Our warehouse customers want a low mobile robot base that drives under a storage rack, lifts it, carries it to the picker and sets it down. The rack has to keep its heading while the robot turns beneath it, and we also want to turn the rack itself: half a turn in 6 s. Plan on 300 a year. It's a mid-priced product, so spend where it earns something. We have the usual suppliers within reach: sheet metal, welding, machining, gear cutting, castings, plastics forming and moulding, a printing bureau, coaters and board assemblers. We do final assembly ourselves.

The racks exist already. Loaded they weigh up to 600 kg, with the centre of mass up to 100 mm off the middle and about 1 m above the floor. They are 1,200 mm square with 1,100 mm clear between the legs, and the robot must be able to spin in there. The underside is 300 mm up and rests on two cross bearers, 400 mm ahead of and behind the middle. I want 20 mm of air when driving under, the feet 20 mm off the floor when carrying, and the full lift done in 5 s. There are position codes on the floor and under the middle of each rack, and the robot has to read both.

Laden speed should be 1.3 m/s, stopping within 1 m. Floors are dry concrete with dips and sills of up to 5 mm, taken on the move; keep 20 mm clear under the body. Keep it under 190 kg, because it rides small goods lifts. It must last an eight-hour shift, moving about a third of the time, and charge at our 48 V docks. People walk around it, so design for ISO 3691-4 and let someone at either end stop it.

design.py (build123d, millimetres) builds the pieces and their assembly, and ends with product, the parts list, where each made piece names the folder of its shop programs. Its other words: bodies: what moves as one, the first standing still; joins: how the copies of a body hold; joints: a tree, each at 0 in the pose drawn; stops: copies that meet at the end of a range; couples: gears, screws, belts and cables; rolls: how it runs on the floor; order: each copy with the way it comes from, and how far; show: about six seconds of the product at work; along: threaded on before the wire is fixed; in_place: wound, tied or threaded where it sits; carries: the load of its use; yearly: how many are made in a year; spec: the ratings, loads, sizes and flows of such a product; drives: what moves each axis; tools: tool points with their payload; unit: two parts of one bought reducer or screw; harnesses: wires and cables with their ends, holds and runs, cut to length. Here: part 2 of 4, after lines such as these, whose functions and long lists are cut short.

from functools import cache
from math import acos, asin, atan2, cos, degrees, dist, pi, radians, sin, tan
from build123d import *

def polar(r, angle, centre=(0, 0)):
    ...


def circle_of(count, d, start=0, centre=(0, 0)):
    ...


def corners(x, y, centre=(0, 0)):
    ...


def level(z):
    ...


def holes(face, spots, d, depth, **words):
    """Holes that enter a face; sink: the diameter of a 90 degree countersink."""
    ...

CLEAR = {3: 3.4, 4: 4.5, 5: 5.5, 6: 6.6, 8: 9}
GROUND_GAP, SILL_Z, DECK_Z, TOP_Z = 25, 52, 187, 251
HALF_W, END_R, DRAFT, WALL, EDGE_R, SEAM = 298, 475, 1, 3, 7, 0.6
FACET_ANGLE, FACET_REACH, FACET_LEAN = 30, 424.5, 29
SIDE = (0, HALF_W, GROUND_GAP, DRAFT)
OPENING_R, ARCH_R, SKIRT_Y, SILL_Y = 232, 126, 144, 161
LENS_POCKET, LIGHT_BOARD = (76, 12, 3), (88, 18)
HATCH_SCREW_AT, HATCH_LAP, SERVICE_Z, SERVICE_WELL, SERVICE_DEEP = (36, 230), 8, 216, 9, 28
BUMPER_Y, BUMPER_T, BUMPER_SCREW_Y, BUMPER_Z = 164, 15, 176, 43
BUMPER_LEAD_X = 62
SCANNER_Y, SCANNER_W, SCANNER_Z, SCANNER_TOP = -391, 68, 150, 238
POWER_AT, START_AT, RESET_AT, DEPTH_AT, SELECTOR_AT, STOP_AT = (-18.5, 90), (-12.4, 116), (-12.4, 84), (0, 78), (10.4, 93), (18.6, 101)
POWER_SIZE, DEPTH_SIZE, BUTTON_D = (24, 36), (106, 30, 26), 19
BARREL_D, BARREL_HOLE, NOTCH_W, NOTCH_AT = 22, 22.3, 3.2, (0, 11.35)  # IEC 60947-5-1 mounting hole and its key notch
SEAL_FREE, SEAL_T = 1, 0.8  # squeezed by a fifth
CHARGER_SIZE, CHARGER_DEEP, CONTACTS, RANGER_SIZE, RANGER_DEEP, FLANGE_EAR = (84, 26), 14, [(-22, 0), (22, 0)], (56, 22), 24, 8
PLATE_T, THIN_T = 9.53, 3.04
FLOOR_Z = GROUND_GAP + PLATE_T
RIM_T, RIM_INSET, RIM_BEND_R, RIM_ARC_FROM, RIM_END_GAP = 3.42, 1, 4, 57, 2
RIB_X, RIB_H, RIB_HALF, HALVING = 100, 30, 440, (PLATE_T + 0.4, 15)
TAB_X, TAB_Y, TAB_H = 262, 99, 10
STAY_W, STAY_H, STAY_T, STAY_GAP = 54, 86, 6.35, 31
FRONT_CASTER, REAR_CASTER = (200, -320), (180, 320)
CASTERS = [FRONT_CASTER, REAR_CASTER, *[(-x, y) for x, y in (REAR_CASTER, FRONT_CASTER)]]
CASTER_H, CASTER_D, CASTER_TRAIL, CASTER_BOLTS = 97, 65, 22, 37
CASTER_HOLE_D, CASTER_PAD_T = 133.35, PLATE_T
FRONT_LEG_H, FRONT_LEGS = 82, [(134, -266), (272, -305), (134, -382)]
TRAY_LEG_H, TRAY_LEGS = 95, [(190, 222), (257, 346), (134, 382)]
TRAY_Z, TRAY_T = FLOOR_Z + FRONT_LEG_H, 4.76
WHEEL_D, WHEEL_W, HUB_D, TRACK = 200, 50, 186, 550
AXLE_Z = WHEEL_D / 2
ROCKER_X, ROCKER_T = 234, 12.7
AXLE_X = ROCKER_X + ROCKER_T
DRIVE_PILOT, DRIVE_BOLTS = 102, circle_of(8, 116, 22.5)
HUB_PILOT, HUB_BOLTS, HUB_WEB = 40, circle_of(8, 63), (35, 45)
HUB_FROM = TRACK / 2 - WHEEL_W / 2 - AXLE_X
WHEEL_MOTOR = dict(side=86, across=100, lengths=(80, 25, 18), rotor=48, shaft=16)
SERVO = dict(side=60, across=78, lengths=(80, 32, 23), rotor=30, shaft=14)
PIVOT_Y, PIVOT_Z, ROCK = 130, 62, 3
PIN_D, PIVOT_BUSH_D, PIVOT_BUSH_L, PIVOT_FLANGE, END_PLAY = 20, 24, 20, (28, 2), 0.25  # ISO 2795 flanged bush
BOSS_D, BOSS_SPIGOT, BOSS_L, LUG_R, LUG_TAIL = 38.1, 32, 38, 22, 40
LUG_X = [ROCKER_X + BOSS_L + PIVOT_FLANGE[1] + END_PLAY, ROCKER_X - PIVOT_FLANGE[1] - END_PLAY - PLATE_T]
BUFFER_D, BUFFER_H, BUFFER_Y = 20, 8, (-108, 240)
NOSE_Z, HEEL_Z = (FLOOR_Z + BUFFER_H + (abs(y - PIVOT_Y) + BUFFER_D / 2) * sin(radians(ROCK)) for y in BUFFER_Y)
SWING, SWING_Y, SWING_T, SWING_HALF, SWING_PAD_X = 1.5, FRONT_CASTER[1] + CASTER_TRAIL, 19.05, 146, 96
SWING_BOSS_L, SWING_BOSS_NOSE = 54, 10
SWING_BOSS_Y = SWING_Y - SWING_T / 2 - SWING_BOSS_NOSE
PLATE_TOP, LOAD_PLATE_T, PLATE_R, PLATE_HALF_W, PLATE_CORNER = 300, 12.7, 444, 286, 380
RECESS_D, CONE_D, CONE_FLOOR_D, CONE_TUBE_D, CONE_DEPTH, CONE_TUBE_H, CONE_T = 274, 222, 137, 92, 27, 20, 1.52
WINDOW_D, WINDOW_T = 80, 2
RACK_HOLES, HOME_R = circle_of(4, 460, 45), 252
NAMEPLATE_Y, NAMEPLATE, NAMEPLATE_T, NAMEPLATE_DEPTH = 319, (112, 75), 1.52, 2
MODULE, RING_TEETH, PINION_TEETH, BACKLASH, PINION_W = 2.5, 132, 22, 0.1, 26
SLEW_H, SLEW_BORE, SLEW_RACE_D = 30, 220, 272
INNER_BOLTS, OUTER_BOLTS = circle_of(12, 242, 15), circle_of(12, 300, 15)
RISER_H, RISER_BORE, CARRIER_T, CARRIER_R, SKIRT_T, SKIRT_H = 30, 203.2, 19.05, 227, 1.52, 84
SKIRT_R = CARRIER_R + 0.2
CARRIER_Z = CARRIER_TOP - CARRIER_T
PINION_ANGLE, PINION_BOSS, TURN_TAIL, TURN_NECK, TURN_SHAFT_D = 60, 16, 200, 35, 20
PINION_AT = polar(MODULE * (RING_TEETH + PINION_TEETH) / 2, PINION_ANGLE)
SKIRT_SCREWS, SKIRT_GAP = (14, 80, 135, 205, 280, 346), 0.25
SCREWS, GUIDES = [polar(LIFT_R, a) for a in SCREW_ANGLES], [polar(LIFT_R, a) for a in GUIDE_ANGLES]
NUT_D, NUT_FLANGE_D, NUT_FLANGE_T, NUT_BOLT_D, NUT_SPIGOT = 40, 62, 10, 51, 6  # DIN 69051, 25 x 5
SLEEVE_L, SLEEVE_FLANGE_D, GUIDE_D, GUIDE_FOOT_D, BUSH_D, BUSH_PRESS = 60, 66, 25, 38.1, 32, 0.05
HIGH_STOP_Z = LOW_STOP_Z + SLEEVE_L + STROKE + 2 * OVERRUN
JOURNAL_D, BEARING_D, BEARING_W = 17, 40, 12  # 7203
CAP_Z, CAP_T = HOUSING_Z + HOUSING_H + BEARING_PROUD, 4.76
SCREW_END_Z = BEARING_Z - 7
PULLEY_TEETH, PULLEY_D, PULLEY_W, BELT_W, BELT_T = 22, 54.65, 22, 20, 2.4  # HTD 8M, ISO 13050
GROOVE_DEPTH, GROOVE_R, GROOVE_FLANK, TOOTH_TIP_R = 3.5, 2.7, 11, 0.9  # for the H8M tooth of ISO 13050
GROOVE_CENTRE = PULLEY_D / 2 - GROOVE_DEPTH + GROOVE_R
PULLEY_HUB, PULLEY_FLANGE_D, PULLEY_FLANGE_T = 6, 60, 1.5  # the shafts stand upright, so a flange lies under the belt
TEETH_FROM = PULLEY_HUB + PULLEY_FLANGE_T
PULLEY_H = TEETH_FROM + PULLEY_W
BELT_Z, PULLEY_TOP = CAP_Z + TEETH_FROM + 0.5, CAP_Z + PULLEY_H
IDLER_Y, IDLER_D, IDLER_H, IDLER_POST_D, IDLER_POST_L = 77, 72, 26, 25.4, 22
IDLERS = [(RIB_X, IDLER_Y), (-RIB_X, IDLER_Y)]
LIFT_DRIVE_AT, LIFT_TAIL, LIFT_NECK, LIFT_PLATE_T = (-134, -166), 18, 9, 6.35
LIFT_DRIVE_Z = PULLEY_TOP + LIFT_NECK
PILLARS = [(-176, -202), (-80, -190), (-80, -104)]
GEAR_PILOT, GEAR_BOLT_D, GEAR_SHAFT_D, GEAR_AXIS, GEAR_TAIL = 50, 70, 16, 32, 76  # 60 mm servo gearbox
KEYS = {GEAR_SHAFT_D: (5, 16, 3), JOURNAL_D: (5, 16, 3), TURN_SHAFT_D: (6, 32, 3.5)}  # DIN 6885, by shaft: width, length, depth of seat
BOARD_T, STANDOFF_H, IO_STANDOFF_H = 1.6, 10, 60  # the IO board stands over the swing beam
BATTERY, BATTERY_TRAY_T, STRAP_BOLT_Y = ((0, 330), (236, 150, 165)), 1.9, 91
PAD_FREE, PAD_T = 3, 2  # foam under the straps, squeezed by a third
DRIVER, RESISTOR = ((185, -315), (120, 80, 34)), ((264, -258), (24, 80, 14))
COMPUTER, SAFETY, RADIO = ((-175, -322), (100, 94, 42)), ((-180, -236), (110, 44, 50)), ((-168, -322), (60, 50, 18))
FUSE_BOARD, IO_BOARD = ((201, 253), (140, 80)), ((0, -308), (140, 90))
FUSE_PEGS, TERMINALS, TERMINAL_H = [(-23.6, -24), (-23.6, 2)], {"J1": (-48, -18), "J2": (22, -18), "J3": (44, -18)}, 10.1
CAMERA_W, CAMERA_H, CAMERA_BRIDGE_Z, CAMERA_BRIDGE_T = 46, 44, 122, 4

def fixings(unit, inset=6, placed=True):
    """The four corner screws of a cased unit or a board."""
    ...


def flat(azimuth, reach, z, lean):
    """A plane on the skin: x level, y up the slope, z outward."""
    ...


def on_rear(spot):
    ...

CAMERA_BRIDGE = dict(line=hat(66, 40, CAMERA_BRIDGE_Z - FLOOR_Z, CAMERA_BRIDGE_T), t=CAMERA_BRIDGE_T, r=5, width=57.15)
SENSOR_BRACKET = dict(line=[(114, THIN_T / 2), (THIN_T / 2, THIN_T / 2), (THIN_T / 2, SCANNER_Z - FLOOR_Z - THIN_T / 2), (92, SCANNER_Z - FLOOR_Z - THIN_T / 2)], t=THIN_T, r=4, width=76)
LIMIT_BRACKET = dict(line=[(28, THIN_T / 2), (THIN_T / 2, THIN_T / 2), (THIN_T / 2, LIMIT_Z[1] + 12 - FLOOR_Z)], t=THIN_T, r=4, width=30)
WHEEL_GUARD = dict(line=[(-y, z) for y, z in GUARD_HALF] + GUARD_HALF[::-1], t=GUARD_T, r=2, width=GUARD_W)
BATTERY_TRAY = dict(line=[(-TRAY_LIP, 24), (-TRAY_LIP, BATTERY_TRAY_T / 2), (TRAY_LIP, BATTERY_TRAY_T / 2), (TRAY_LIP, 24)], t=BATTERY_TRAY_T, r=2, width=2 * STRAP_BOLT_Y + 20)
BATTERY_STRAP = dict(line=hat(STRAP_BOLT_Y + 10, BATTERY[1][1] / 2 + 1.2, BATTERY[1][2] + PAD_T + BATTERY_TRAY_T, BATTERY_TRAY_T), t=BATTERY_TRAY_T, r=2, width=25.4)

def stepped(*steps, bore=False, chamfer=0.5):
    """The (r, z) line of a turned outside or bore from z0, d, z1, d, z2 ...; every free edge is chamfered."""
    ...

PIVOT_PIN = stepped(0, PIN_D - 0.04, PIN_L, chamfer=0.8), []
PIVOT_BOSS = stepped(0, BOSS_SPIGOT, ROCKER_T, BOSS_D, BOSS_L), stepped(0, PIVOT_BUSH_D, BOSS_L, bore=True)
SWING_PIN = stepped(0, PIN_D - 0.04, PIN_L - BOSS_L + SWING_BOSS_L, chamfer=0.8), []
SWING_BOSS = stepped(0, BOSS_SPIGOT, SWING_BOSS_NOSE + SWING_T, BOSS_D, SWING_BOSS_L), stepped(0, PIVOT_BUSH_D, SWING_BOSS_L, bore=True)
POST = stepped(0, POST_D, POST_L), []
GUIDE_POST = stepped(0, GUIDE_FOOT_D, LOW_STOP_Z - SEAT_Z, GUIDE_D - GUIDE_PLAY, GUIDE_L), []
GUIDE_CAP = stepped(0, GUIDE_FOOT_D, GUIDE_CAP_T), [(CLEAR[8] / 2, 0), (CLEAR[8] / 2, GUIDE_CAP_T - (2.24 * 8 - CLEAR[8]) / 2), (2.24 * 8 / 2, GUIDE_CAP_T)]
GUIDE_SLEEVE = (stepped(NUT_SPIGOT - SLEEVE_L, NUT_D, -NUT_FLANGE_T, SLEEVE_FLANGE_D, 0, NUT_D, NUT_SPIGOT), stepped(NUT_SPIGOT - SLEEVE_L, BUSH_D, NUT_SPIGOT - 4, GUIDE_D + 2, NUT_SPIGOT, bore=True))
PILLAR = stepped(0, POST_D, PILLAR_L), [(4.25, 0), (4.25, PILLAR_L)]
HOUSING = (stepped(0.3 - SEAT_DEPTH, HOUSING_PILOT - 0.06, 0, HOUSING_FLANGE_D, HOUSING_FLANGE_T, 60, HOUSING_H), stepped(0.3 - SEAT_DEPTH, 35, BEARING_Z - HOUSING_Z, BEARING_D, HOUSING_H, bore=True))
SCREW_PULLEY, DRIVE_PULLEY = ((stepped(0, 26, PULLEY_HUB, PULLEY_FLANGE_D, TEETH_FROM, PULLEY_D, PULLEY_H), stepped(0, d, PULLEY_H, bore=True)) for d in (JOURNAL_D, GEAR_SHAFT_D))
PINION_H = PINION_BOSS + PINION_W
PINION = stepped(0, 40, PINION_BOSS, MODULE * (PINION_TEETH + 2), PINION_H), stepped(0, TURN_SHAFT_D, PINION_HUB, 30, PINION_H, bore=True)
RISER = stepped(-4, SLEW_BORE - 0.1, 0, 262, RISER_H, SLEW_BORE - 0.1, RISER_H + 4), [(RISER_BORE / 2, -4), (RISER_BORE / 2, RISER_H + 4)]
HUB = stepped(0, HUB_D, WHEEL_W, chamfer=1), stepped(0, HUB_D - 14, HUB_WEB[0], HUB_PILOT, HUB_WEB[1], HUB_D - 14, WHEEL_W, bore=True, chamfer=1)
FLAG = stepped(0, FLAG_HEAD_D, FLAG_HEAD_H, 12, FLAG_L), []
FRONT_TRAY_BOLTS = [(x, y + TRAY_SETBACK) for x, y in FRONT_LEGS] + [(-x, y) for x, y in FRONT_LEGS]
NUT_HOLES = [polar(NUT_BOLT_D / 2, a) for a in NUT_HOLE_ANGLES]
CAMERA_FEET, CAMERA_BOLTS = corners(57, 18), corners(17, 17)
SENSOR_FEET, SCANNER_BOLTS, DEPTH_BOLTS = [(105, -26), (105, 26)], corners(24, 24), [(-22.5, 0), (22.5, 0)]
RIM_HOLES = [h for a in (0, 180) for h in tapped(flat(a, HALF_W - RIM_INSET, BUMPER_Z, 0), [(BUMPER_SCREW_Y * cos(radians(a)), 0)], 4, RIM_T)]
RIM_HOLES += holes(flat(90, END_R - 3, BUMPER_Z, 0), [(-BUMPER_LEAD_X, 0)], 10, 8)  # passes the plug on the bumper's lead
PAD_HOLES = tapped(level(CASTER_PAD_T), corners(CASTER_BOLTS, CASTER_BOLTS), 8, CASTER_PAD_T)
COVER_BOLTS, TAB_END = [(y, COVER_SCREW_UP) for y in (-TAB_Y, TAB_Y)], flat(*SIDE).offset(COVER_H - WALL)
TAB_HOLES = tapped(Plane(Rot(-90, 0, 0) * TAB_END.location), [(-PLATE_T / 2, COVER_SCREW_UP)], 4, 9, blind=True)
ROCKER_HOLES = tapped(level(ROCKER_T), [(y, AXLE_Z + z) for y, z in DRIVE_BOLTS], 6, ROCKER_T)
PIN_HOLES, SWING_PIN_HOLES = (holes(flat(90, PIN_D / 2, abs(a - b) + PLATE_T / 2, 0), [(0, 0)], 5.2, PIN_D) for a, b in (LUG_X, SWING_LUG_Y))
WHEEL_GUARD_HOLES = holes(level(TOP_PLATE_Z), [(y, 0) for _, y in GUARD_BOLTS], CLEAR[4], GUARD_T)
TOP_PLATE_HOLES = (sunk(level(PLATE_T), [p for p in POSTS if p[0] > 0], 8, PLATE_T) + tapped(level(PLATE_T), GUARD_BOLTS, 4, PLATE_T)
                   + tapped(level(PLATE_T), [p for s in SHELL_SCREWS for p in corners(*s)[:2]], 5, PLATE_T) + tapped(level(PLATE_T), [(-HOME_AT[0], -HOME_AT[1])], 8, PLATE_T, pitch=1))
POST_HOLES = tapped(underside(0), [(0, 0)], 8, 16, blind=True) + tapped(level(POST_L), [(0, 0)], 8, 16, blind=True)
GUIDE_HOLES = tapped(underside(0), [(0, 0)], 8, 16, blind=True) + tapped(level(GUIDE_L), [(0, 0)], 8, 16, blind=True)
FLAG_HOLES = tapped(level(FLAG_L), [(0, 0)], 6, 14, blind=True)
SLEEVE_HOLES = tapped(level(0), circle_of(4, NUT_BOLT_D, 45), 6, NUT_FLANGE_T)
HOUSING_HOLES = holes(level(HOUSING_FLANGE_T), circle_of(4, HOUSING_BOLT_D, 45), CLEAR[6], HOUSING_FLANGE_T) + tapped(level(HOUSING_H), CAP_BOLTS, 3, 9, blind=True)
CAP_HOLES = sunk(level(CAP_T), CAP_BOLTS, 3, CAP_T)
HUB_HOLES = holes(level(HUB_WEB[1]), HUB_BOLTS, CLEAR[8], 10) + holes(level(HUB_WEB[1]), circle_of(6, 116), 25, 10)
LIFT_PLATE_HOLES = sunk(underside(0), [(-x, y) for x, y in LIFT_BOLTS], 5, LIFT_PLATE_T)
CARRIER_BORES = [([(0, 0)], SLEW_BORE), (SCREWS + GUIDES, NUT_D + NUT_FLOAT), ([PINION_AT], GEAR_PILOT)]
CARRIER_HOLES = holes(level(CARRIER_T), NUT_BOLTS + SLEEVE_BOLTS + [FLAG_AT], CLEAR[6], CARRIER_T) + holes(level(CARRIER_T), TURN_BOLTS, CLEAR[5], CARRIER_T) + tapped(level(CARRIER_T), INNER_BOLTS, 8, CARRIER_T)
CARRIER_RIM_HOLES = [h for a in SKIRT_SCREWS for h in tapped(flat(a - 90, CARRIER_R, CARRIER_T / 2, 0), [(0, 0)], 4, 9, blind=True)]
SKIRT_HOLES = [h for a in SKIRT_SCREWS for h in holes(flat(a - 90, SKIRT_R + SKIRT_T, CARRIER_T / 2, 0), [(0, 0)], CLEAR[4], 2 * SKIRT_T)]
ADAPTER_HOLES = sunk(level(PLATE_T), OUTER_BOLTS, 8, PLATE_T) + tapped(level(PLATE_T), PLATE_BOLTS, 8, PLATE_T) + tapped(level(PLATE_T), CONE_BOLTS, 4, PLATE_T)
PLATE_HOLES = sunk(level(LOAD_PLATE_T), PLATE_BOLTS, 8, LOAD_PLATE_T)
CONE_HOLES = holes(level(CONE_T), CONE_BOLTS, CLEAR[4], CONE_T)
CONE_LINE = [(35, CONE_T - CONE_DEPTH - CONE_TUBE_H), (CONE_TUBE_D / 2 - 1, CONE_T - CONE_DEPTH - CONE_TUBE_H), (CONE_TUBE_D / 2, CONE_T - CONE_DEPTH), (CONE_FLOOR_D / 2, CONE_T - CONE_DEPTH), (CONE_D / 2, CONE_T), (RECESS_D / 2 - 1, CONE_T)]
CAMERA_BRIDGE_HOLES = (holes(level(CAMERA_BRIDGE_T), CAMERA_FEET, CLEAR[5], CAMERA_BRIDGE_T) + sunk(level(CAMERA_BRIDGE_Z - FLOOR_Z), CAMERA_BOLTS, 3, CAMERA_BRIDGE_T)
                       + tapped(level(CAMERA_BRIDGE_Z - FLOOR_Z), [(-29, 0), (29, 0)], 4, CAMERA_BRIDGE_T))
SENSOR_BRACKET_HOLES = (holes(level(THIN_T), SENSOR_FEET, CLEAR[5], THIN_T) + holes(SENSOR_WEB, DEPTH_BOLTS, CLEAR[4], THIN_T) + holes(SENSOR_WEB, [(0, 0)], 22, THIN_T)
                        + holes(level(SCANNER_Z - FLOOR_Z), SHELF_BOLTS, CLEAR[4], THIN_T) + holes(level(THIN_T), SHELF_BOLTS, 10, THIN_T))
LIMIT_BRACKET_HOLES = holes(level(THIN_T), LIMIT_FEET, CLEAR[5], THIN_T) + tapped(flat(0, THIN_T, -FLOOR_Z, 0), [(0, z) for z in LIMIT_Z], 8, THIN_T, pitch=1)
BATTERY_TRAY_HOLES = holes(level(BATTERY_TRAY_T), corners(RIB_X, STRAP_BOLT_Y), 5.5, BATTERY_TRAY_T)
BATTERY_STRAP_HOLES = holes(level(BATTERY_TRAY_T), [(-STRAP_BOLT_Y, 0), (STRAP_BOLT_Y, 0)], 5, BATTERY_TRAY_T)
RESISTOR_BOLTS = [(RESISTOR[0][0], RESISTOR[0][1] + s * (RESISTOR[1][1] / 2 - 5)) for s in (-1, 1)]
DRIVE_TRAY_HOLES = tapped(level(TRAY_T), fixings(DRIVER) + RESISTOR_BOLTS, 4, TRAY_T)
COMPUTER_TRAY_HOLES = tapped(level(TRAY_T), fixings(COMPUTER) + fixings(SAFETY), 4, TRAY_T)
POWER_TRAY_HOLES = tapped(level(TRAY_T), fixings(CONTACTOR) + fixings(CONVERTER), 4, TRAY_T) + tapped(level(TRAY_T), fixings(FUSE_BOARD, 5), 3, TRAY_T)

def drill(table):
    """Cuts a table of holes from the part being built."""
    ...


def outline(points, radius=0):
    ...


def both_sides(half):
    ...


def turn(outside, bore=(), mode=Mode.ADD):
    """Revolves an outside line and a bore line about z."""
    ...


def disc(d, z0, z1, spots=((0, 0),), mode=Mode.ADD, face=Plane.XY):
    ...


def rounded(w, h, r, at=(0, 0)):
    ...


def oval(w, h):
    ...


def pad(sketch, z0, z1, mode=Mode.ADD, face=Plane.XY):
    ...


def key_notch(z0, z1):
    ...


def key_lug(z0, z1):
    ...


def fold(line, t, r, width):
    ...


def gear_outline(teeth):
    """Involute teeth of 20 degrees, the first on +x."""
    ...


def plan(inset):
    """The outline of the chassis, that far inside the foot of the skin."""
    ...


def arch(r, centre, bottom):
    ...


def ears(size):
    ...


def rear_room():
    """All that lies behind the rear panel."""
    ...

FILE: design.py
def make_stop_stay():
    """A fork behind a stop button's cup, which leads a kick into the floor."""
    with BuildPart() as part:
        pad(rounded(STAY_W, STAY_H, 0, (0, STAY_H / 2)), 0, STAY_T)
        pad(Pos(0, STOP_AT[1] - FLOOR_Z) * arch(STAY_GAP / 2, 0, -STAY_H).rotate(Axis.Z, 180), 0, STAY_T, Mode.SUBTRACT)
        fillet(part.edges().filter_by(Axis.Z).group_by(Axis.Y)[-1], 4)
    return part.part


def make_rim():
    with BuildPart() as part:
        pad(plan(RIM_INSET), GROUND_GAP, SILL_Z)
        pad(plan(RIM_INSET + RIM_T), GROUND_GAP, SILL_Z, Mode.SUBTRACT)
        pad(outline([(SKIRT_Y + RIM_END_GAP, GROUND_GAP), (500, GROUND_GAP), (500, SILL_Z), (SILL_Y + RIM_END_GAP, SILL_Z)]), -320, 320, Mode.INTERSECT, Plane.YZ)
        drill(RIM_HOLES)
    return part.part


def make_cover_tab():
    """Reaches from the floor to the back of a wheel cover; drawn in the robot's x and z."""
    end = lambda z: (TAB_END.origin.X - (z - TAB_END.origin.Z) * tan(radians(DRAFT)), z)
    with BuildPart() as part:
        pad(outline([(TAB_X, FLOOR_Z), end(FLOOR_Z), end(FLOOR_Z + TAB_H), (TAB_X, FLOOR_Z + TAB_H)]), 0, PLATE_T)
        drill(TAB_HOLES)
    return part.part


# Suspension and wheels


def make_rocker():
    """Carries the hub drive ahead of its pivot and the caster pad behind; nose and heel meet the buffers. Drawn in the robot's y and z."""
    nose, heel, belly, back = BUFFER_Y[0] - 13, BUFFER_Y[1] + 14, PIVOT_Z - LUG_R, CASTER_H + CASTER_PAD_T + 6
    lower = [(nose, NOSE_Z), (-60, NOSE_Z), (-32, AXLE_Z - 68), (32, AXLE_Z - 68), (60, belly), (PIVOT_Y + LUG_R, belly), (185, HEEL_Z), (heel, HEEL_Z), (285, 72), (360, CASTER_H - 7)]
    upper = [(360, back), (100, back), (32, AXLE_Z + 68), (-32, AXLE_Z + 68), (-68, AXLE_Z + 32), (-72, 88), (nose, NOSE_Z + 16)]
    with BuildPart() as part:
        pad(outline(lower + upper, 2), 0, ROCKER_T)
        disc(DRIVE_PILOT, 0, ROCKER_T, [(0, AXLE_Z)], Mode.SUBTRACT)
        disc(BOSS_SPIGOT + 0.2, 0, ROCKER_T, [(PIVOT_Y, PIVOT_Z)], Mode.SUBTRACT)
        drill(ROCKER_HOLES)
    return part.part


def make_caster_pad():
    """The origin is on the caster's swivel."""
    root = ROCKER_X - REAR_CASTER[0]
    with BuildPart() as part:
        pad(outline([(root, -92), (root, 40), (root - 8, 48), (-42, 48), (-48, 42), (-48, -48)]), 0, CASTER_PAD_T)
        drill(PAD_HOLES)
    return part.part


def make_pivot_boss():
    with BuildPart() as part:
        turn(*PIVOT_BOSS)
    return part.part


def make_pivot_pin():
    """A screw through the outer lug enters its cross hole."""
    with BuildPart() as part:
        turn(*PIVOT_PIN)
        drill(PIN_HOLES)
    return part.part


def make_swing_beam():
    """Shares the frame's front load between both casters. It dips under the IO board, and its arms stop on the long ribs. Drawn in the robot's x and z."""
    belly, saddle, shoulder = PIVOT_Z - 24, PIVOT_Z + 25, CASTER_H + CASTER_PAD_T
    arm = FLOOR_Z + RIB_H + (RIB_X + PLATE_T / 2) * sin(radians(SWING))
    lower = [(30, belly), (RIB_X - 22, belly + 6), (RIB_X - 8, arm), (RIB_X + 16, arm), (SWING_HALF, CASTER_H - 12)]
    upper = [(SWING_HALF, shoulder), (SWING_PAD_X - 12, shoulder), (IO_BOARD[1][0] / 2 + 2, saddle)]
    with BuildPart() as part:
        pad(outline(both_sides(lower + upper), 4), 0, SWING_T)
        for s in (-1, 1):
            pad(rounded(2 * (SWING_HALF - SWING_PAD_X), 2 * CASTER_PAD_T, 0, (s * SWING_HALF, shoulder)), 0, SWING_T, Mode.SUBTRACT)
        disc(BOSS_SPIGOT + 0.4, 0, SWING_T, [(0, PIVOT_Z)], Mode.SUBTRACT)
    return part.part


def make_swing_pad():
    """Lies in the step of an arm of the swing beam; the origin is on the caster's swivel."""
    root, (front, rear) = SWING_PAD_X - FRONT_CASTER[0], (CASTER_TRAIL + s * 18 for s in (-1, 1))
    with BuildPart() as part:
        pad(outline([(48, -48), (48, 48), (-48, 48), (-60, rear), (root, rear), (root, front), (-48, -48)], 6), 0, CASTER_PAD_T)
        drill(PAD_HOLES)
    return part.part


def make_swing_boss():
    with BuildPart() as part:
        turn(*SWING_BOSS)
    return part.part


def make_swing_pin():
    """A screw through the front lug enters its cross hole."""
    with BuildPart() as part:
        turn(*SWING_PIN)
        drill(SWING_PIN_HOLES)
    return part.part


def make_wheel_guard():
    """Keeps the tyre's dirt from the lift, and backs the wheel cover"""
    with BuildPart() as part:
        fold(**WHEEL_GUARD)
        drill(WHEEL_GUARD_HOLES)
    return part.part


def make_post():
    with BuildPart() as part:
        turn(*POST)
        drill(POST_HOLES)
    return part.part


def make_top_plate():
    half = [(278, 172), (226, 197), (172, 197), (172, 168), (208, 120), (222, 90), (238, 50)]
    with BuildPart() as part:
        pad(outline([*half, *[(x, -y) for x, y in half[::-1]]], 6), 0, PLATE_T)
        drill(TOP_PLATE_HOLES)
    return part.part


def make_wheel_hub():
    with BuildPart() as part:
        turn(*HUB)
        drill(HUB_HOLES)
    return part.part


def make_tyre():
    with BuildPart() as part:
        disc(WHEEL_D, 0, WHEEL_W)
        fillet(part.edges().filter_by(GeomType.CIRCLE), 3)
        turn(HUB[0], mode=Mode.SUBTRACT)
    return part.part


# Lift


def make_bearing_housing():
    with BuildPart() as part:
        turn(*HOUSING)
        drill(HOUSING_HOLES)
    return part.part


def make_bearing_cap():
    with BuildPart() as part:
        disc(62, 0, CAP_T)
        disc(35, 0, CAP_T, mode=Mode.SUBTRACT)
        drill(CAP_HOLES)
    return part.part


def keyway_size(bore):
    """A hub's keyway: its width, and how far it reaches from the axis."""
    w, _, sunk_by = KEYS[bore]
    return w, bore / 2 + w - sunk_by + 0.3


def cut_keyway(bore, length):
    w, reach = keyway_size(bore)
    pad(rounded(reach, w, 0, (reach / 2, 0)), 0, length, Mode.SUBTRACT)


def groove_side():
    """One side of the groove on +x: foot and top of its flank, centre of the tooth's tip radius, and where that meets the rim."""
    tip_circle = PULLEY_D / 2 - TOOTH_TIP_R
    angle = GROOVE_FLANK + degrees(asin((GROOVE_R + TOOTH_TIP_R - GROOVE_CENTRE * sin(radians(GROOVE_FLANK))) / tip_circle))
    tip = polar(tip_circle, angle)
    return polar(GROOVE_R, GROOVE_FLANK + 90, (GROOVE_CENTRE, 0)), polar(TOOTH_TIP_R, GROOVE_FLANK - 90, tip), tip, polar(PULLEY_D / 2, angle)


def pulley_groove():
    foot, top, _, rim = groove_side()
    with BuildSketch() as sketch:
        with BuildLine():
            RadiusArc((GROOVE_CENTRE - GROOVE_R, 0), foot, GROOVE_R)
            Line(foot, top)
            RadiusArc(top, rim, -TOOTH_TIP_R)
            Polyline(rim, (PULLEY_FLANGE_D / 2, rim[1]), (PULLEY_FLANGE_D / 2, 0))
            mirror(about=Plane.XZ)
        make_face()
    return sketch.sketch


def pulley(lines, bore):
    groove = pulley_groove()
    with BuildPart() as part:
        turn(*lines)
        with BuildSketch(level(TEETH_FROM)):
            with PolarLocations(0, PULLEY_TEETH):
                add(groove)
        extrude(amount=PULLEY_W, mode=Mode.SUBTRACT)
        cut_keyway(bore, PULLEY_H)
    return part.part


def make_screw_pulley():
    return pulley(SCREW_PULLEY, JOURNAL_D)


def make_drive_pulley():
    return pulley(DRIVE_PULLEY, GEAR_SHAFT_D)


def make_pillar():
    with BuildPart() as part:
        turn(*PILLAR)
    return part.part


def make_lift_plate():
    """Carries the lift gearbox; its slots tension the belt."""
    with BuildPart() as part:
        with BuildSketch():
            add(outline([(-194, -220), (-62, -208), (-62, -88), (-100, -88), (-172, -132), (-178, -184), (-194, -200)], 8))
            with Locations(*PILLARS):
                SlotCenterToCenter(6, CLEAR[8], rotation=LIFT_TAIL, mode=Mode.SUBTRACT)
            with Locations(LIFT_DRIVE_AT):
                Circle(GEAR_PILOT / 2, mode=Mode.SUBTRACT)
        extrude(amount=LIFT_PLATE_T)
        drill(LIFT_PLATE_HOLES)
    return part.part


def make_guide_post():
    with BuildPart() as part:
        turn(*GUIDE_POST)
        drill(GUIDE_HOLES)
    return part.part


def make_guide_cap():
    with BuildPart() as part:
        turn(*GUIDE_CAP)
    return part.part


def make_guide_sleeve():
    with BuildPart() as part:
        turn(*GUIDE_SLEEVE)
        drill(SLEEVE_HOLES)
    return part.part


def make_limit_flag():
    with BuildPart() as part:
        turn(*FLAG)
        drill(FLAG_HOLES)
    return part.part


def make_limit_bracket():
    with BuildPart() as part:
        fold(**LIMIT_BRACKET)
        drill(LIMIT_BRACKET_HOLES)
    return part.part

def make_carrier():
    with BuildPart() as part:
        disc(2 * CARRIER_R, 0, CARRIER_T)
        for spots, d in CARRIER_BORES:
            disc(d, 0, CARRIER_T, spots, Mode.SUBTRACT)
        drill(CARRIER_HOLES + CARRIER_RIM_HOLES)
    return part.part


def make_skirt():
    with BuildPart() as part:
        revolve(flat(SKIRT_GAP - 180, 0, 0, 0) * rounded(SKIRT_T, SKIRT_H, 0, (SKIRT_R + SKIRT_T / 2, SKIRT_H / 2)), Axis.Z, 360 - 2 * SKIRT_GAP)
        drill(SKIRT_HOLES)
    return part.part


# Turntable


def make_riser():
    with BuildPart() as part:
        turn(*RISER)
        drill(RISER_HOLES)
    return part.part


RISER_HOLES = holes(level(RISER_H), INNER_BOLTS, CLEAR[8], RISER_H)


def make_pinion():
    with BuildPart() as part:
        turn(*PINION)
        pad(gear_outline(PINION_TEETH), 0, PINION_H, Mode.INTERSECT)
        cut_keyway(TURN_SHAFT_D, PINION_H)
    return part.part


def make_adapter():
    with BuildPart() as part:
        disc(392, 0, PLATE_T)
        disc(CONE_D + 10, 0, PLATE_T, mode=Mode.SUBTRACT)
        drill(ADAPTER_HOLES)
    return part.part


def nameplate_pocket():
    return rounded(NAMEPLATE[0] + 1, NAMEPLATE[1] + 1, 3.5, (0, NAMEPLATE_Y))


def make_load_plate():
    corner_y = lambda x: (PLATE_CORNER - x * cos(radians(FACET_ANGLE))) / sin(radians(FACET_ANGLE))
    with BuildPart() as part:
        with BuildSketch() as sketch:
            Circle(PLATE_R)
            add(outline(both_sides([(100, -corner_y(100)), (PLATE_HALF_W, -corner_y(PLATE_HALF_W)), (PLATE_HALF_W, corner_y(PLATE_HALF_W)), (100, corner_y(100))])), mode=Mode.INTERSECT)
            fillet(sketch.vertices(), 25)
            Circle(RECESS_D / 2, mode=Mode.SUBTRACT)
            with Locations(*RACK_HOLES, polar(HOME_R, 70)):
                Circle(9.5, mode=Mode.SUBTRACT)
        extrude(amount=LOAD_PLATE_T)
        pad(nameplate_pocket(), LOAD_PLATE_T - NAMEPLATE_DEPTH, LOAD_PLATE_T, Mode.SUBTRACT)
        drill(PLATE_HOLES)
    return part.part


def make_nameplate():
    with BuildPart() as part:
        pad(rounded(*NAMEPLATE, 3), 0, NAMEPLATE_T)
    return part.part


def cone_face():
    """The camera cone's upper face, from its centre hole outward."""
    with BuildLine() as line:
        FilletPolyline(*CONE_LINE, radius=3.5)
    return line.wire()


def make_camera_cone():
    face = cone_face()
    back = min((face.offset_2d(CONE_T, side=side, closed=False) for side in (Side.LEFT, Side.RIGHT)), key=lambda w: w.bounding_box().min.Y)
    with BuildPart() as part:
        with BuildSketch(Plane.XZ):
            with BuildLine():
                add([face, back])
                for r, z in (CONE_LINE[0], CONE_LINE[-1]):
                    Line((r, z), (r, z - CONE_T))
            make_face()
        revolve(axis=Axis.Z)
        drill(CONE_HOLES)
    return part.part


def make_camera_window():
    with BuildPart() as part:
        disc(WINDOW_D, 0, WINDOW_T)
    return part.part


# Brackets, trays and boards


def make_camera_bridge():
    with BuildPart() as part:
        fold(**CAMERA_BRIDGE)
        drill(CAMERA_BRIDGE_HOLES)
    return part.part


def make_sensor_bracket():
    with BuildPart() as part:
        fold(**SENSOR_BRACKET)
        drill(SENSOR_BRACKET_HOLES)
    return part.part


def make_battery_tray():
    with BuildPart() as part:
        fold(**BATTERY_TRAY)
        drill(BATTERY_TRAY_HOLES)
    return part.part


def make_battery_strap():
    with BuildPart() as part:
        fold(**BATTERY_STRAP)
        drill(BATTERY_STRAP_HOLES)
    return part.part


def tray(caster, bolts, table):
    """A heat-spreading shelf on three standoffs over a caster"""
    i, j = (1 if c > 0 else -1 for c in caster)
    with BuildPart() as part:
        pad(outline([(i * x, j * y) for x, y in [(124, 212), (280, 212), (280, 330), (232, 390), (124, 390)]], 5), 0, TRAY_T)
        disc(CLEAR[5], 0, TRAY_T, bolts, Mode.SUBTRACT)
        drill(table)
    return part.part


def make_drive_tray():
    return tray(CASTERS[0], sorted({*FRONT_LEGS, *[(x, -y) for x, y in TRAY_LEGS]}), DRIVE_TRAY_HOLES)


def make_power_tray():
    return tray(CASTERS[1], TRAY_LEGS, POWER_TRAY_HOLES)


def make_computer_tray():
    return tray(CASTERS[3], [p for p in FRONT_TRAY_BOLTS if p[0] < 0], COMPUTER_TRAY_HOLES)


def board(unit, pegs=()):
    with BuildPart() as part:
        pad(rounded(*unit[1], 0), 0, BOARD_T)
        disc(3.2, 0, BOARD_T, fixings(unit, 5, False), Mode.SUBTRACT)
        for spot in pegs:
            disc(2.4, 0, BOARD_T, [spot], Mode.SUBTRACT)
    return part.part


def make_io_board():
    return board(IO_BOARD)


def make_fuse_board():
    return board(FUSE_BOARD, FUSE_PEGS)


def make_light_board():
    with BuildPart() as part:
        pad(rounded(*LIGHT_BOARD, 0), 0, BOARD_T)
    return part.part


# Bought parts, to their catalogue sizes


@cache
def make_screw(standard, m, length):
    key = {3: 2.5, 4: 3, 5: 4, 6: 5, 8: 6}[m] if standard == "ISO4762" else {3: 2, 4: 2.5, 5: 3, 6: 4, 8: 5}[m]
    if standard == "ISO4762":
        r = {3: 5.5, 4: 7, 5: 8.5, 6: 10, 8: 13}[m] / 2
        head = [(m / 2, 0), (r, 0), (r, 0.9 * m), (0.9 * r, m)]
    elif standard == "ISO10642":
        head = [(m / 2, -0.62 * m), (1.12 * m, 0)]
    else:
        r = m * (0.95 if m < 6 else 0.875)
        head = [(m / 2, 0), (r, 0), (r, 0.08 * m), (0.9 * r, 0.22 * m), (0.48 * r, 0.55 * m)]
    with BuildPart() as part:
        turn([(0.4 * m, -length), (m / 2, 0.1 * m - length), *head])
        pad(outline(circle_of(6, key / cos(radians(30)))), head[-1][1] - 0.4 * m, head[-1][1], Mode.SUBTRACT)
    return part.part


def make_ring(bore, outside, height):
    """Washers, round nuts, plain bushes and bearing rings."""
    with BuildPart() as part:
        disc(outside, 0, height)
        disc(bore, 0, height, mode=Mode.SUBTRACT)
    return part.part


def make_keyed_ring(bore, outside, height):
    """A seal or legend disc on a keyed barrel."""
    with BuildPart() as part:
        disc(outside, 0, height)
        disc(bore, 0, height, mode=Mode.SUBTRACT)
        key_notch(0, height)
    return part.part


def make_insert():
    with BuildPart() as part:
        disc(4, -4, 0)
        disc(3, -4, 0, mode=Mode.SUBTRACT)
    return part.part


def make_caster_plate():
    with BuildPart() as part:
        pad(rounded(94, 94, 10), CASTER_H - 8, CASTER_H)
        disc(70, CASTER_H - 16, CASTER_H - 8)
        disc(CLEAR[8], CASTER_H - 8, CASTER_H, corners(CASTER_BOLTS, CASTER_BOLTS), Mode.SUBTRACT)
        turn([(20.03, CASTER_H - 16), (20.03, CASTER_H - 10), (25.03, CASTER_H - 10), (25.03, CASTER_H - 5)], mode=Mode.SUBTRACT)
    return part.part


def make_caster_fork():
    with BuildPart() as part:
        turn([(30, 72), (36, 78), (36, CASTER_H - 16), (20, CASTER_H - 16), (20, CASTER_H - 9.95), (25, CASTER_H - 9.95), (25, CASTER_H - 5.05)])
        pad(outline([(-24, 75), (CASTER_TRAIL - 14, CASTER_D / 2 - 13), (CASTER_TRAIL + 14, CASTER_D / 2 - 13), (28, 75)], 2), -6.5, 6.5, face=Plane.YZ)
        disc(14.05, -7, 7, [(CASTER_TRAIL, CASTER_D / 2)], Mode.SUBTRACT, Plane.YZ)
    return part.part


def make_caster_wheels():
    with BuildPart() as part:
        turn(stepped(-29, CASTER_D, -6.6, 14, 6.6, CASTER_D, 29, chamfer=2))
    return part.part


def make_pivot_bush():
    """Its flange stands on z = 0."""
    flange_d, flange_t = PIVOT_FLANGE
    with BuildPart() as part:
        turn(stepped(flange_t - PIVOT_BUSH_L, PIVOT_BUSH_D + BUSH_PRESS, 0, flange_d, flange_t, chamfer=0.3), stepped(flange_t - PIVOT_BUSH_L, PIN_D + 0.06, flange_t, bore=True, chamfer=0.3))
    return part.part


def make_buffer():
    with BuildPart() as part:
        disc(BUFFER_D, 0, BUFFER_H)
        disc(6, -STUD_L, 0)
    return part.part


STUD_L = 8


def stator(side, across, lengths, rotor, shaft, elbow):
    """A servo's wound case, behind its mounting face at z = 0; the lead leaves toward -x."""
    with BuildPart() as part:
        pad(rounded(side, side, 0), -lengths[0], 0)
        disc(across, -lengths[0], 0, mode=Mode.INTERSECT)
        disc(rotor + 1, 14 - lengths[0], -14, mode=Mode.SUBTRACT)
        disc(shaft + 0.04, -lengths[0], 0, mode=Mode.SUBTRACT)
        if elbow:
            pad(rounded(16, 16, 3, (SERVO_LEAD[0] + 0.5, 0)), SERVO_LEAD[2], SERVO_LEAD[2] + 24)
        else:
            disc(14, WHEEL_LEAD[0], 1 - side / 2, [WHEEL_LEAD[1:]], face=Plane.YZ)
    return part.part


SERVO_LEAD, WHEEL_LEAD = (-37.5, 0, -50), (-46, 10, -16)


def motor_rotor(side, across, lengths, rotor, shaft, reach):
    with BuildPart() as part:
        turn(stepped(8 - sum(lengths), shaft, 14.1 - lengths[0], rotor, -14.1, shaft, reach))
    return part.part


def brake(side, across, lengths, rotor, shaft):
    with BuildPart() as part:
        pad(rounded(side, side, 0), -sum(lengths[:2]), -lengths[0])
        disc(across - 2, -sum(lengths[:2]), -lengths[0], mode=Mode.INTERSECT)
        disc(shaft + 0.2, -sum(lengths[:2]), 0, mode=Mode.SUBTRACT)
    return part.part


def encoder(side, across, lengths, rotor, shaft):
    with BuildPart() as part:
        turn(stepped(-sum(lengths), 56, -sum(lengths[:2]), chamfer=2))
        disc(shaft + 0.2, 7 - sum(lengths), 0, mode=Mode.SUBTRACT)
    return part.part


def make_hub_gearbox():
    with BuildPart() as part:
        turn(stepped(-ROCKER_T, DRIVE_PILOT - 0.06, 0, 130, 8, 100, HUB_FROM + HUB_WEB[0] - 4))
        turn([(8.1, -ROCKER_T), (8.1, 12), (43.03, 12), (43.03, 24), (40.03, 24), (40.03, 40)], mode=Mode.SUBTRACT)
        disc(CLEAR[6], 0, 8, DRIVE_BOLTS, Mode.SUBTRACT)
    return part.part


def make_hub_flange():
    face = HUB_FROM + HUB_WEB[0]
    with BuildPart() as part:
        turn(stepped(12.05, 86, 23.95, 80, face, HUB_PILOT - 0.05, face + 7))
        disc(WHEEL_MOTOR["shaft"] + 1, 12, 23, mode=Mode.SUBTRACT)
        disc(8, face - 13, face, HUB_BOLTS, Mode.SUBTRACT)
    return part.part


def make_angle_gearbox(neck, shaft):
    """The output leaves along z through a pilot; the planetary stage and motor lie along x."""
    tail = Plane((0, 0, -GEAR_AXIS), x_dir=(0, 1, 0), z_dir=(1, 0, 0))
    with BuildPart() as part:
        pad(rounded(60, 60, 5), -GEAR_AXIS - 30, 0)
        disc(82, -10, 0)
        turn(stepped(-1, GEAR_PILOT - 0.06, neck - 0.5))
        disc(58, 30, GEAR_TAIL - 10, face=tail)
        pad(rounded(60, 60, 5), GEAR_TAIL - 10, GEAR_TAIL, face=tail)
        turn([(18.02, -GEAR_AXIS - 12), (18.02, -GEAR_AXIS + 12), (shaft / 2 + 3.02, -GEAR_AXIS + 12), (shaft / 2 + 3.02, neck)], mode=Mode.SUBTRACT)
        disc(SERVO["shaft"] + 0.2, 0, GEAR_TAIL, mode=Mode.SUBTRACT, face=tail)
        disc(5, -12, 0, gearbox_bolts(neck), Mode.SUBTRACT)
    return part.part


def gearbox_bolts(neck):
    return circle_of(4, GEAR_BOLT_D, 45 + (PINION_ANGLE - TURN_TAIL if neck == TURN_NECK else 0))


def key_seat(d, z):
    return Plane((d / 2 - KEYS[d][2], 0, z), x_dir=(0, 0, 1), z_dir=(1, 0, 0))


def key(shaft, mode=Mode.ADD, face=Plane.XY):
    w, length, _ = KEYS[shaft]
    pad(oval(length, w), 0, w, mode, face)


def make_output_shaft(neck, d, length):
    with BuildPart() as part:
        turn(stepped(-GEAR_AXIS - 11.95, 36, 11.95 - GEAR_AXIS, d + 6, neck, d - 0.02, neck + length - 0.5))
        key(d, Mode.SUBTRACT, key_seat(d, neck + length / 2))
        disc(5, neck + length - 13, neck + length, mode=Mode.SUBTRACT)
    return part.part


def make_key(shaft):
    with BuildPart() as part:
        key(shaft)
    return part.part


def make_ball_screw():
    """Rolled 25 x 5, with its journal, key seat and M17 x 1 end, whose thread runs on 2 under the lower bearing."""
    with BuildPart() as part:
        turn(stepped(SCREW_END_Z, JOURNAL_D, PULLEY_TOP, 25, HIGH_STOP_Z + 5))
        key(JOURNAL_D, Mode.SUBTRACT, key_seat(JOURNAL_D, PULLEY_TOP - PULLEY_H / 2))
    return part.part


def make_ball_nut():
    """Ordered with its six flange holes tapped, so that it is screwed on from above alone."""
    with BuildPart() as part:
        turn(stepped(NUT_SPIGOT - 51, NUT_D, -NUT_FLANGE_T, NUT_FLANGE_D, 0, NUT_D, NUT_SPIGOT), stepped(NUT_SPIGOT - 51, 25.06, NUT_SPIGOT, bore=True))
        pad(rounded(48, 70, 0), -60, 10, Mode.INTERSECT)
        disc(6, -NUT_FLANGE_T, 0, NUT_HOLES, Mode.SUBTRACT)
    return part.part


def make_locknut():
    with BuildPart() as part:
        turn(stepped(-5, 28, -1, 24, 0, chamfer=0.3), [(JOURNAL_D / 2, -5), (JOURNAL_D / 2, 0)])
        with PolarLocations(14, 4):
            Box(4, 4, 12, mode=Mode.SUBTRACT)
    return part.part


def make_idler_roller():
    with BuildPart() as part:
        turn(stepped(0.8, IDLER_D + 6, 2.4, IDLER_D, IDLER_H - 2.4, IDLER_D + 6, IDLER_H - 0.8), [(10, 0.8), (10, 3.95), (12.02, 3.95), (12.02, IDLER_H - 3.95), (10, IDLER_H - 3.95), (10, IDLER_H - 0.8)])
    return part.part


def make_idler_sleeve():
    with BuildPart() as part:
        turn(stepped(0, 17, 4, 24, IDLER_H - 4, 17, IDLER_H), [(4.1, 0), (4.1, IDLER_H)])
    return part.part


def belt_line(out):
    """The belt's path that far outside its toothed face; idlers run on its back."""
    on, off = PULLEY_D / 2 + out, out - IDLER_D / 2 - BELT_T
    wheels = [(SCREWS[0], on), (IDLERS[0], off), (SCREWS[1], on), (SCREWS[2], on), (IDLERS[1], off), (LIFT_DRIVE_AT, on)]
    spans = list(zip(wheels, wheels[1:] + wheels[:1]))
    ways = [degrees(atan2(q[1] - p[1], q[0] - p[0]) - asin((s - r) / dist(p, q))) for (p, r), (q, s) in spans]
    edges = []
    for k, ((p, r), (q, s)) in enumerate(spans):
        leave = polar(r, ways[k] - 90, p)
        edges += [Edge.make_tangent_arc(polar(r, ways[k - 1] - 90, p), polar(1, ways[k - 1]), leave), Edge.make_line(leave, polar(s, ways[k] - 90, q))]
    return Face(Wire(edges))


def make_belt():
    """Its 198 teeth are left off"""
    with BuildPart() as part:
        pad(belt_line(BELT_T), 0, BELT_W)
        pad(belt_line(0), 0, BELT_W, Mode.SUBTRACT)
    return part.part


def make_slewing_inner():
    r = SLEW_RACE_D / 2
    with BuildPart() as part:
        turn([(r - 2, 0), (r - 2, 10), (r + 3, 15), (r - 2, 20), (r - 2, SLEW_H - 4)], stepped(0, SLEW_BORE, SLEW_H - 4, bore=True))
        disc(CLEAR[8], 0, SLEW_H, INNER_BOLTS, Mode.SUBTRACT)
        disc(14, SLEW_SEAT, SLEW_H, INNER_BOLTS, Mode.SUBTRACT)
    return part.part


SLEW_SEAT = 16


def make_slewing_gear():
    r = SLEW_RACE_D / 2 + 0.04
    with BuildPart() as part:
        pad(gear_outline(RING_TEETH), 4, SLEW_H - 3)
        disc(318, 4, SLEW_H)
        turn([(r - 2, 0), (r - 2, 10), (r + 3, 15), (r - 2, 20), (r - 2, SLEW_H)], mode=Mode.SUBTRACT)
        disc(8, SLEW_H - 16, SLEW_H, OUTER_BOLTS, Mode.SUBTRACT)
    return part.part


def make_bumper():
    """A pressure-sensitive edge with two lobes, formed to the rim."""
    path = Wire((plan(RIM_INSET) & rounded(700, 400, 0, (0, BUMPER_Y + 200))).edges().sort_by(Axis.Y)[1:])
    lobes = [(0, 26), (BUMPER_T - 3, 26), (BUMPER_T, 29), (BUMPER_T, 34.5), (BUMPER_T - 2.5, 36.5), (BUMPER_T - 1, 38.5), (BUMPER_T - 1, 46), (BUMPER_T - 5, 51), (0, 51)]
    with BuildPart() as part:
        sweep(Plane((HALF_W - RIM_INSET, BUMPER_Y, 0), x_dir=(1, 0, 0), z_dir=(0, -1, 0)) * outline(lobes), path)
        for a in (0, 180):
            side, spot = flat(a, HALF_W - RIM_INSET, BUMPER_Z, 0), [(BUMPER_SCREW_Y * cos(radians(a)), 0)]
            disc(CLEAR[4], 0, BUMPER_T, spot, Mode.SUBTRACT, side)
            disc(8.5, 8, BUMPER_T + 1, spot, Mode.SUBTRACT, side)
        disc(7, END_R - 14, END_R, [(-BUMPER_LEAD_X, BUMPER_Z)], face=flat(90, 0, 0, 0))
    return part.part


# Sockets of the bought units: name -> (middle of the mouth, way out, plug), in the unit's own coordinates; PLUGS: plug -> (width, height, depth)
PLUGS = {"MR60": (19.4, 8.4, 8), "XT60": (16, 8.6, 8), "XT30": (10.6, 5.6, 6), "SB50": (36, 16.5, 15), "RJ45": (14, 13.4, 13), "USB-A": (16.4, 8.4, 12), "USB-C": (12.4, 7, 6.5),
         **{f"Micro-Fit 2x{n}": (3 * n + 1.3, 7.3, 6) for n in (2, 3, 4, 5, 12)}}
SOCKETS = {
    "Servo drive": {"wheel": ((22, 40, 12), (0, 1, 0), "MR60"), "wheel encoder": ((40, 40, 12), (0, 1, 0), "Micro-Fit 2x3"), "axis": ((-16, 40, 12), (0, 1, 0), "MR60"), "axis encoder": ((-35, 40, 12), (0, 1, 0), "Micro-Fit 2x3"),
                    "supply": ((-47, 14, 34), (0, 0, 1), "XT60"), "control": ((-47, -12, 34), (0, 0, 1), "Micro-Fit 2x5"), "resistor": ((60, -14, 20), (1, 0, 0), "XT30"), "limits": ((0, 40, 27), (0, 1, 0), "Micro-Fit 2x4")},
    "Computer": {"scanner": ((50, 4, 29), (1, 0, 0), "RJ45"), "service": ((50, 25, 29), (1, 0, 0), "RJ45"), "depth": ((50, -22, 11), (1, 0, 0), "USB-A"), "rack": ((50, 0, 11), (1, 0, 0), "USB-A"), "floor": ((50, 22, 11), (1, 0, 0), "USB-A"),
                 "supply": ((50, -18, 31), (1, 0, 0), "Micro-Fit 2x2"), "radio": ((-50, 22, 20), (-1, 0, 0), "USB-C")},
    "Safety controller": {"link": ((20, 0, 50), (0, 0, 1), "Micro-Fit 2x12"), "scanner": ((55, 0, 36), (1, 0, 0), "Micro-Fit 2x4")},
    "Battery": {"power": ((118, -25, 148), (1, 0, 0), "SB50"), "charge": ((-60, 75, 105), (0, 1, 0), "XT60"), "signal": ((-75, 75, 30), (0, 1, 0), "Micro-Fit 2x2")},
    "Scanner": {"data": ((-14, SCANNER_W / 2, 14), (0, 1, 0), "RJ45"), "supply": ((16, SCANNER_W / 2, 14), (0, 1, 0), "Micro-Fit 2x4")},
    "Depth camera": {"data": ((0, 0, -DEPTH_SIZE[2]), (0, 0, -1), "USB-C")},
    "Floor camera": {"data": ((0, -CAMERA_W / 2, -CAMERA_H + 8), (0, -1, 0), "USB-C")},
    "Rack camera": {"data": ((10, -CAMERA_W / 2, 10), (0, -1, 0), "USB-C")},
}


def socket_face(at, out):
    return Plane(at, x_dir=(0, 1, 0) if out[0] else (1, 0, 0), z_dir=out)


def cut_sockets(name):
    for at, out, plug in SOCKETS.get(name, {}).values():
        w, h, depth = PLUGS[plug]
        pad(rounded(w, h, 0), -depth, 0, Mode.SUBTRACT, socket_face(at, out))
        pad(rounded(w - 4, 2, 0), -depth, -1, face=socket_face(at, out))


def make_cased(name, unit, fins=0):
    """A boxed unit with a screw foot in each corner."""
    w, d, h = unit[1]
    with BuildPart() as part:
        pad(rounded(w, d, 2), 0, h)
        for spot in fixings(unit, 5, False):
            pad(rounded(13, 13, 0, spot), FOOT_T, h, Mode.SUBTRACT)
        disc(CLEAR[4], 0, FOOT_T, fixings(unit, placed=False), Mode.SUBTRACT)
        for k in range(fins):
            pad(rounded(3, d - 16, 0, (7 * (k - (fins - 1) / 2), -4)), h - 2, h, Mode.SUBTRACT)
        cut_sockets(name)
        if name == "Contactor":
            disc(12, h, h + 2, CONTACTOR_STUDS)
            disc(5, h, h + 12, CONTACTOR_STUDS)
    return part.part


FOOT_T, CONTACTOR_STUDS, ISOLATOR_STUDS = 4, [(0, 14), (0, -14)], [(-9, 0), (9, 0)]


def make_battery():
    w, d, h = BATTERY[1]
    with BuildPart() as part:
        pad(rounded(w, d, 4), 0, h)
        chamfer(part.edges().group_by(Axis.Z)[-1], 3)
        pad(rounded(110, 36, 8), h - 14, h, Mode.SUBTRACT)
        pad(rounded(112, 12, 0), h - 5, h)
        cut_sockets("Battery")
    return part.part


def make_battery_pad():
    with BuildPart() as part:
        pad(rounded(25, BATTERY[1][1] - 10, 0), 0, PAD_FREE)
    return part.part


def make_resistor():
    w, d, h = RESISTOR[1]
    with BuildPart() as part:
        pad(rounded(w, d, 2), 0, FOOT_T)
        pad(rounded(w, d - 22, 1), 0, h)
        disc(CLEAR[4], 0, FOOT_T, [(0, y - RESISTOR[0][1]) for _, y in RESISTOR_BOLTS], Mode.SUBTRACT)
    return part.part


def make_radio():
    w, d, h = RADIO[1]
    with BuildPart() as part:
        pad(rounded(w, d, 6), 0, h)
        chamfer(part.edges().group_by(Axis.Z)[-1], 2)
    return part.part


def make_scanner():
    base, top = DECK_Z + 2 - SCANNER_Z, SCANNER_TOP - SCANNER_Z
    with BuildPart() as part:
        pad(rounded(SCANNER_W, SCANNER_W, 3.5), 0, base)
        turn([(29, base), (27.5, base + 3), (23, top - 9), (24, top - 8), (24, top - 1), (23, top)])
        disc(4, 0, 8, SCANNER_BOLTS, Mode.SUBTRACT)
        cut_sockets("Scanner")
    return part.part


def make_depth_camera():
    w, h, d = DEPTH_SIZE
    with BuildPart() as part:
        pad(oval(w, h), -d, 0)
        pad(oval(w - 6, h - 6), -1.5, 0, Mode.SUBTRACT)
        for x, lens in DEPTH_LENSES:
            disc(lens, -1.5, -0.5, [(x, 0)])
        disc(4, -d, 8 - d, DEPTH_BOLTS, Mode.SUBTRACT)
        cut_sockets("Depth camera")
    return part.part


DEPTH_LENSES = [(-37, 5), (-16, 10), (18, 7), (36, 5)]


def make_depth_glass():
    with BuildPart() as part:
        pad(oval(DEPTH_SIZE[0] - 6, DEPTH_SIZE[1] - 6), -1.5, -0.3)
        for x, lens in DEPTH_LENSES:
            disc(lens, -1.5, 0, [(x, 0)], Mode.SUBTRACT)
    return part.part


def make_floor_camera():
    with BuildPart() as part:
        pad(rounded(CAMERA_W, CAMERA_W, 4), -CAMERA_H, 0)
        turn([(21, -CAMERA_H - 12), (22, -CAMERA_H - 11), (22, -CAMERA_H)], [(13, -CAMERA_H - 12), (8, -CAMERA_H)])
        disc(3, -7, 0, CAMERA_BOLTS, Mode.SUBTRACT)
        cut_sockets("Floor camera")
    return part.part


def make_rack_camera():
    with BuildPart() as part:
        pad(rounded(CAMERA_W, CAMERA_W, 4), 0, CAMERA_H)
        pad(rounded(68, 16, 4), 0, FOOT_T)
        turn([(15, CAMERA_H), (15, CAMERA_H + 16), (28, CAMERA_H + 20), (28, CAMERA_H + 30)], [(8, CAMERA_H), (13, CAMERA_H + 30)])
        disc(CLEAR[4], 0, FOOT_T, [(-29, 0), (29, 0)], Mode.SUBTRACT)
        cut_sockets("Rack camera")
    return part.part


def make_stop_button():
    with BuildPart() as part:
        turn([(10.5, -STOP_DEEP), (10.5, -14), (BARREL_D / 2, -14), (BARREL_D / 2, 0), (15, 0), (15, 4), (11, 5), (11, 8), (19, 8), (19, 14), (17, 16.5), (13, 17.5), (12, 21), (10, 22)])
        key_lug(-WALL - 0.8, 0)
    return part.part


STOP_DEEP, SWITCH_DEEP = 30, 28


def make_push_button():
    with BuildPart() as part:
        turn([(9, -SWITCH_DEEP), (9, -14), (BUTTON_D / 2, -14), (BUTTON_D / 2, 0), (12, 0), (12, 1), (10, 3), (8.2, 3), (8.2, 2), (7.6, 2), (7.6, 4)])
    return part.part


def make_selector():
    with BuildPart() as part:
        turn([(10.5, -SWITCH_DEEP), (10.5, -14), (BARREL_D / 2, -14), (BARREL_D / 2, 0), (18.5, 0), (18.5, 1), (10.5, 1), (10.5, 2.5)])
        pad(oval(20, 6).rotate(Axis.Z, 90), 2.5, 8.5)
        key_lug(-WALL - SEAL_T, 0)
    return part.part


def make_power_switch():
    w, h = POWER_SIZE
    with BuildPart() as part:
        pad(rounded(w - 0.2, h - 0.2, 2.5), -SWITCH_DEEP, 0)
        pad(rounded(w + 4, h + 5, 2), 0, 1.5)
        pad(outline([(-15, 1.5), (15, 1.5), (15, 6), (0, 3), (-15, 2.5)]), -9, 9, face=Plane.YZ)
        for s in (-1, 1):
            pad(outline([(s * (h / 2 - 1), -WALL - 0.1), (s * (h / 2 + 0.5), -WALL - 0.1), (s * (h / 2 - 1), -WALL - 9)]), -4, 4, face=Plane.YZ)
    return part.part


def make_main_switch():
    """A rotary isolator whose body stands behind the panel; its studs point inward."""
    with BuildPart() as part:
        turn([(21, -26), (21, -THIN_T - 1), (14, -THIN_T - 1), (14, -THIN_T - 0.2), (BARREL_D / 2, -THIN_T - 0.2), (BARREL_D / 2, 4)])
        disc(19, 0, 4, mode=Mode.SUBTRACT)
        pad(oval(18, 6), 0, 9)
        key_lug(-THIN_T - 0.2, -0.2)
        disc(5, -36, -26, ISOLATOR_STUDS)
    return part.part


def make_service_socket():
    with BuildPart() as part:
        turn([(10, -SERVICE_DEEP), (10, -14), (BARREL_D / 2, -14), (BARREL_D / 2, 0), (14.5, 0), (14.5, 2), (13.5, 3)])
        pad(rounded(12, 10, 0), -11, 3, Mode.SUBTRACT)
    return part.part

def flanged(size, depth):
    """A unit that sits behind the rear panel, is screwed to it from outside and shows through it."""
    with BuildPart() as part:
        pad(rounded(*size, 3), -depth, 0)
        pad(rounded(size[0] + 4 * FLANGE_EAR, size[1], 3), -WALL - 10, -WALL)
        add(on_rear((0, 100)).location.inverse() * rear_room(), mode=Mode.INTERSECT)
        pad(rounded(*size, 3), -depth, 0)
        disc(4, -WALL - 10, 0, ears(size), Mode.SUBTRACT)
    return part.part


def make_charging_block():
    body, contact = flanged(CHARGER_SIZE, CHARGER_DEEP), make_charging_contact()
    with BuildPart() as part:
        add(body)
        with Locations(*CONTACTS):
            add(contact, mode=Mode.SUBTRACT)
    return part.part


def make_rear_laser():
    return flanged(RANGER_SIZE, RANGER_DEEP)


def make_charging_contact():
    with BuildPart() as part:
        pad(rounded(30, 18, 2), -2, 2)
        turn([(5, -CHARGER_DEEP), (5, 3 - CHARGER_DEEP), (3, 3 - CHARGER_DEEP), (3, -2)])
    return part.part


def make_speaker():
    with BuildPart() as part:
        turn([(11, -22), (11, -14), (19, -9), (19, 0)])
        add(on_rear((0, 100)).location.inverse() * rear_room(), mode=Mode.INTERSECT)
        turn([(5, -9), (15, -4), (15, 0)], mode=Mode.SUBTRACT)
    return part.part


def make_proximity_switch():
    """M8 x 1; it senses at z = 0."""
    with BuildPart() as part:
        turn(stepped(-30, 8, 0))
    return part.part


def make_hex_nut(m, across, height):
    with BuildPart() as part:
        pad(outline(circle_of(6, across / cos(radians(30)))), 0, height)
        disc(m, 0, height, mode=Mode.SUBTRACT)
    return part.part


def make_standoff(m, across, height, stud):
    with BuildPart() as part:
        pad(outline(circle_of(6, across / cos(radians(30)))), 0, height)
        disc(m, -stud, 0)
        disc(m, height - 2 * m, height, mode=Mode.SUBTRACT)
    return part.part


def make_tie_mount():
    """The cable runs along y."""
    with BuildPart() as part:
        pad(rounded(19, 19, 2), 0, 1.5)
        pad(rounded(8, 10, 0), 1.5, MOUNT_H)
        pad(rounded(8, 5, 0), 1.5, MOUNT_H - 1.5, Mode.SUBTRACT)
    return part.part


MOUNT_H = 5

# Where the copies stand


def upright(x, t, y=0, z=0):
    """A plate of thickness t that stands fore and aft on each side, x from the centreline."""
    return [Pos(0, y) * flat(0, reach, z, 0).location for reach in (x, -x - t)]


SIDES = [Rot(0, 0, 0), Rot(0, 0, 180)]
AXLES = [side * Plane((AXLE_X, 0, AXLE_Z), x_dir=(0, 1, 0), z_dir=(1, 0, 0)).location for side in SIDES]
WHEEL_MOTORS = [axle * Pos(0, 0, -ROCKER_T) for axle in AXLES]
ROCKERS, LUGS = upright(ROCKER_X, ROCKER_T), [place for x in LUG_X for place in upright(x, PLATE_T, PIVOT_Y, PIVOT_Z)]
PIVOTS = [Pos(0, PIVOT_Y) * flat(a, 0, PIVOT_Z, 0).location for a in (0, 180)]
SWING_PIVOT = flat(90, 0, PIVOT_Z, 0).location
BOSSES = [*[(pivot, ROCKER_X, BOSS_L) for pivot in PIVOTS], (SWING_PIVOT, SWING_BOSS_Y, SWING_BOSS_L)]
COVERS = [side * flat(*SIDE).location for side in SIDES]
LIFT_GEARBOX, TURN_GEARBOX = Location((*LIFT_DRIVE_AT, LIFT_DRIVE_Z), LIFT_TAIL) * Rot(180, 0, 0), Pos(*PINION_AT, CARRIER_Z) * Rot(0, 0, TURN_TAIL)
TURN_OUTPUT = Pos(*PINION_AT, CARRIER_Z) * Rot(0, 0, PINION_ANGLE + 180 + 180 / PINION_TEETH)
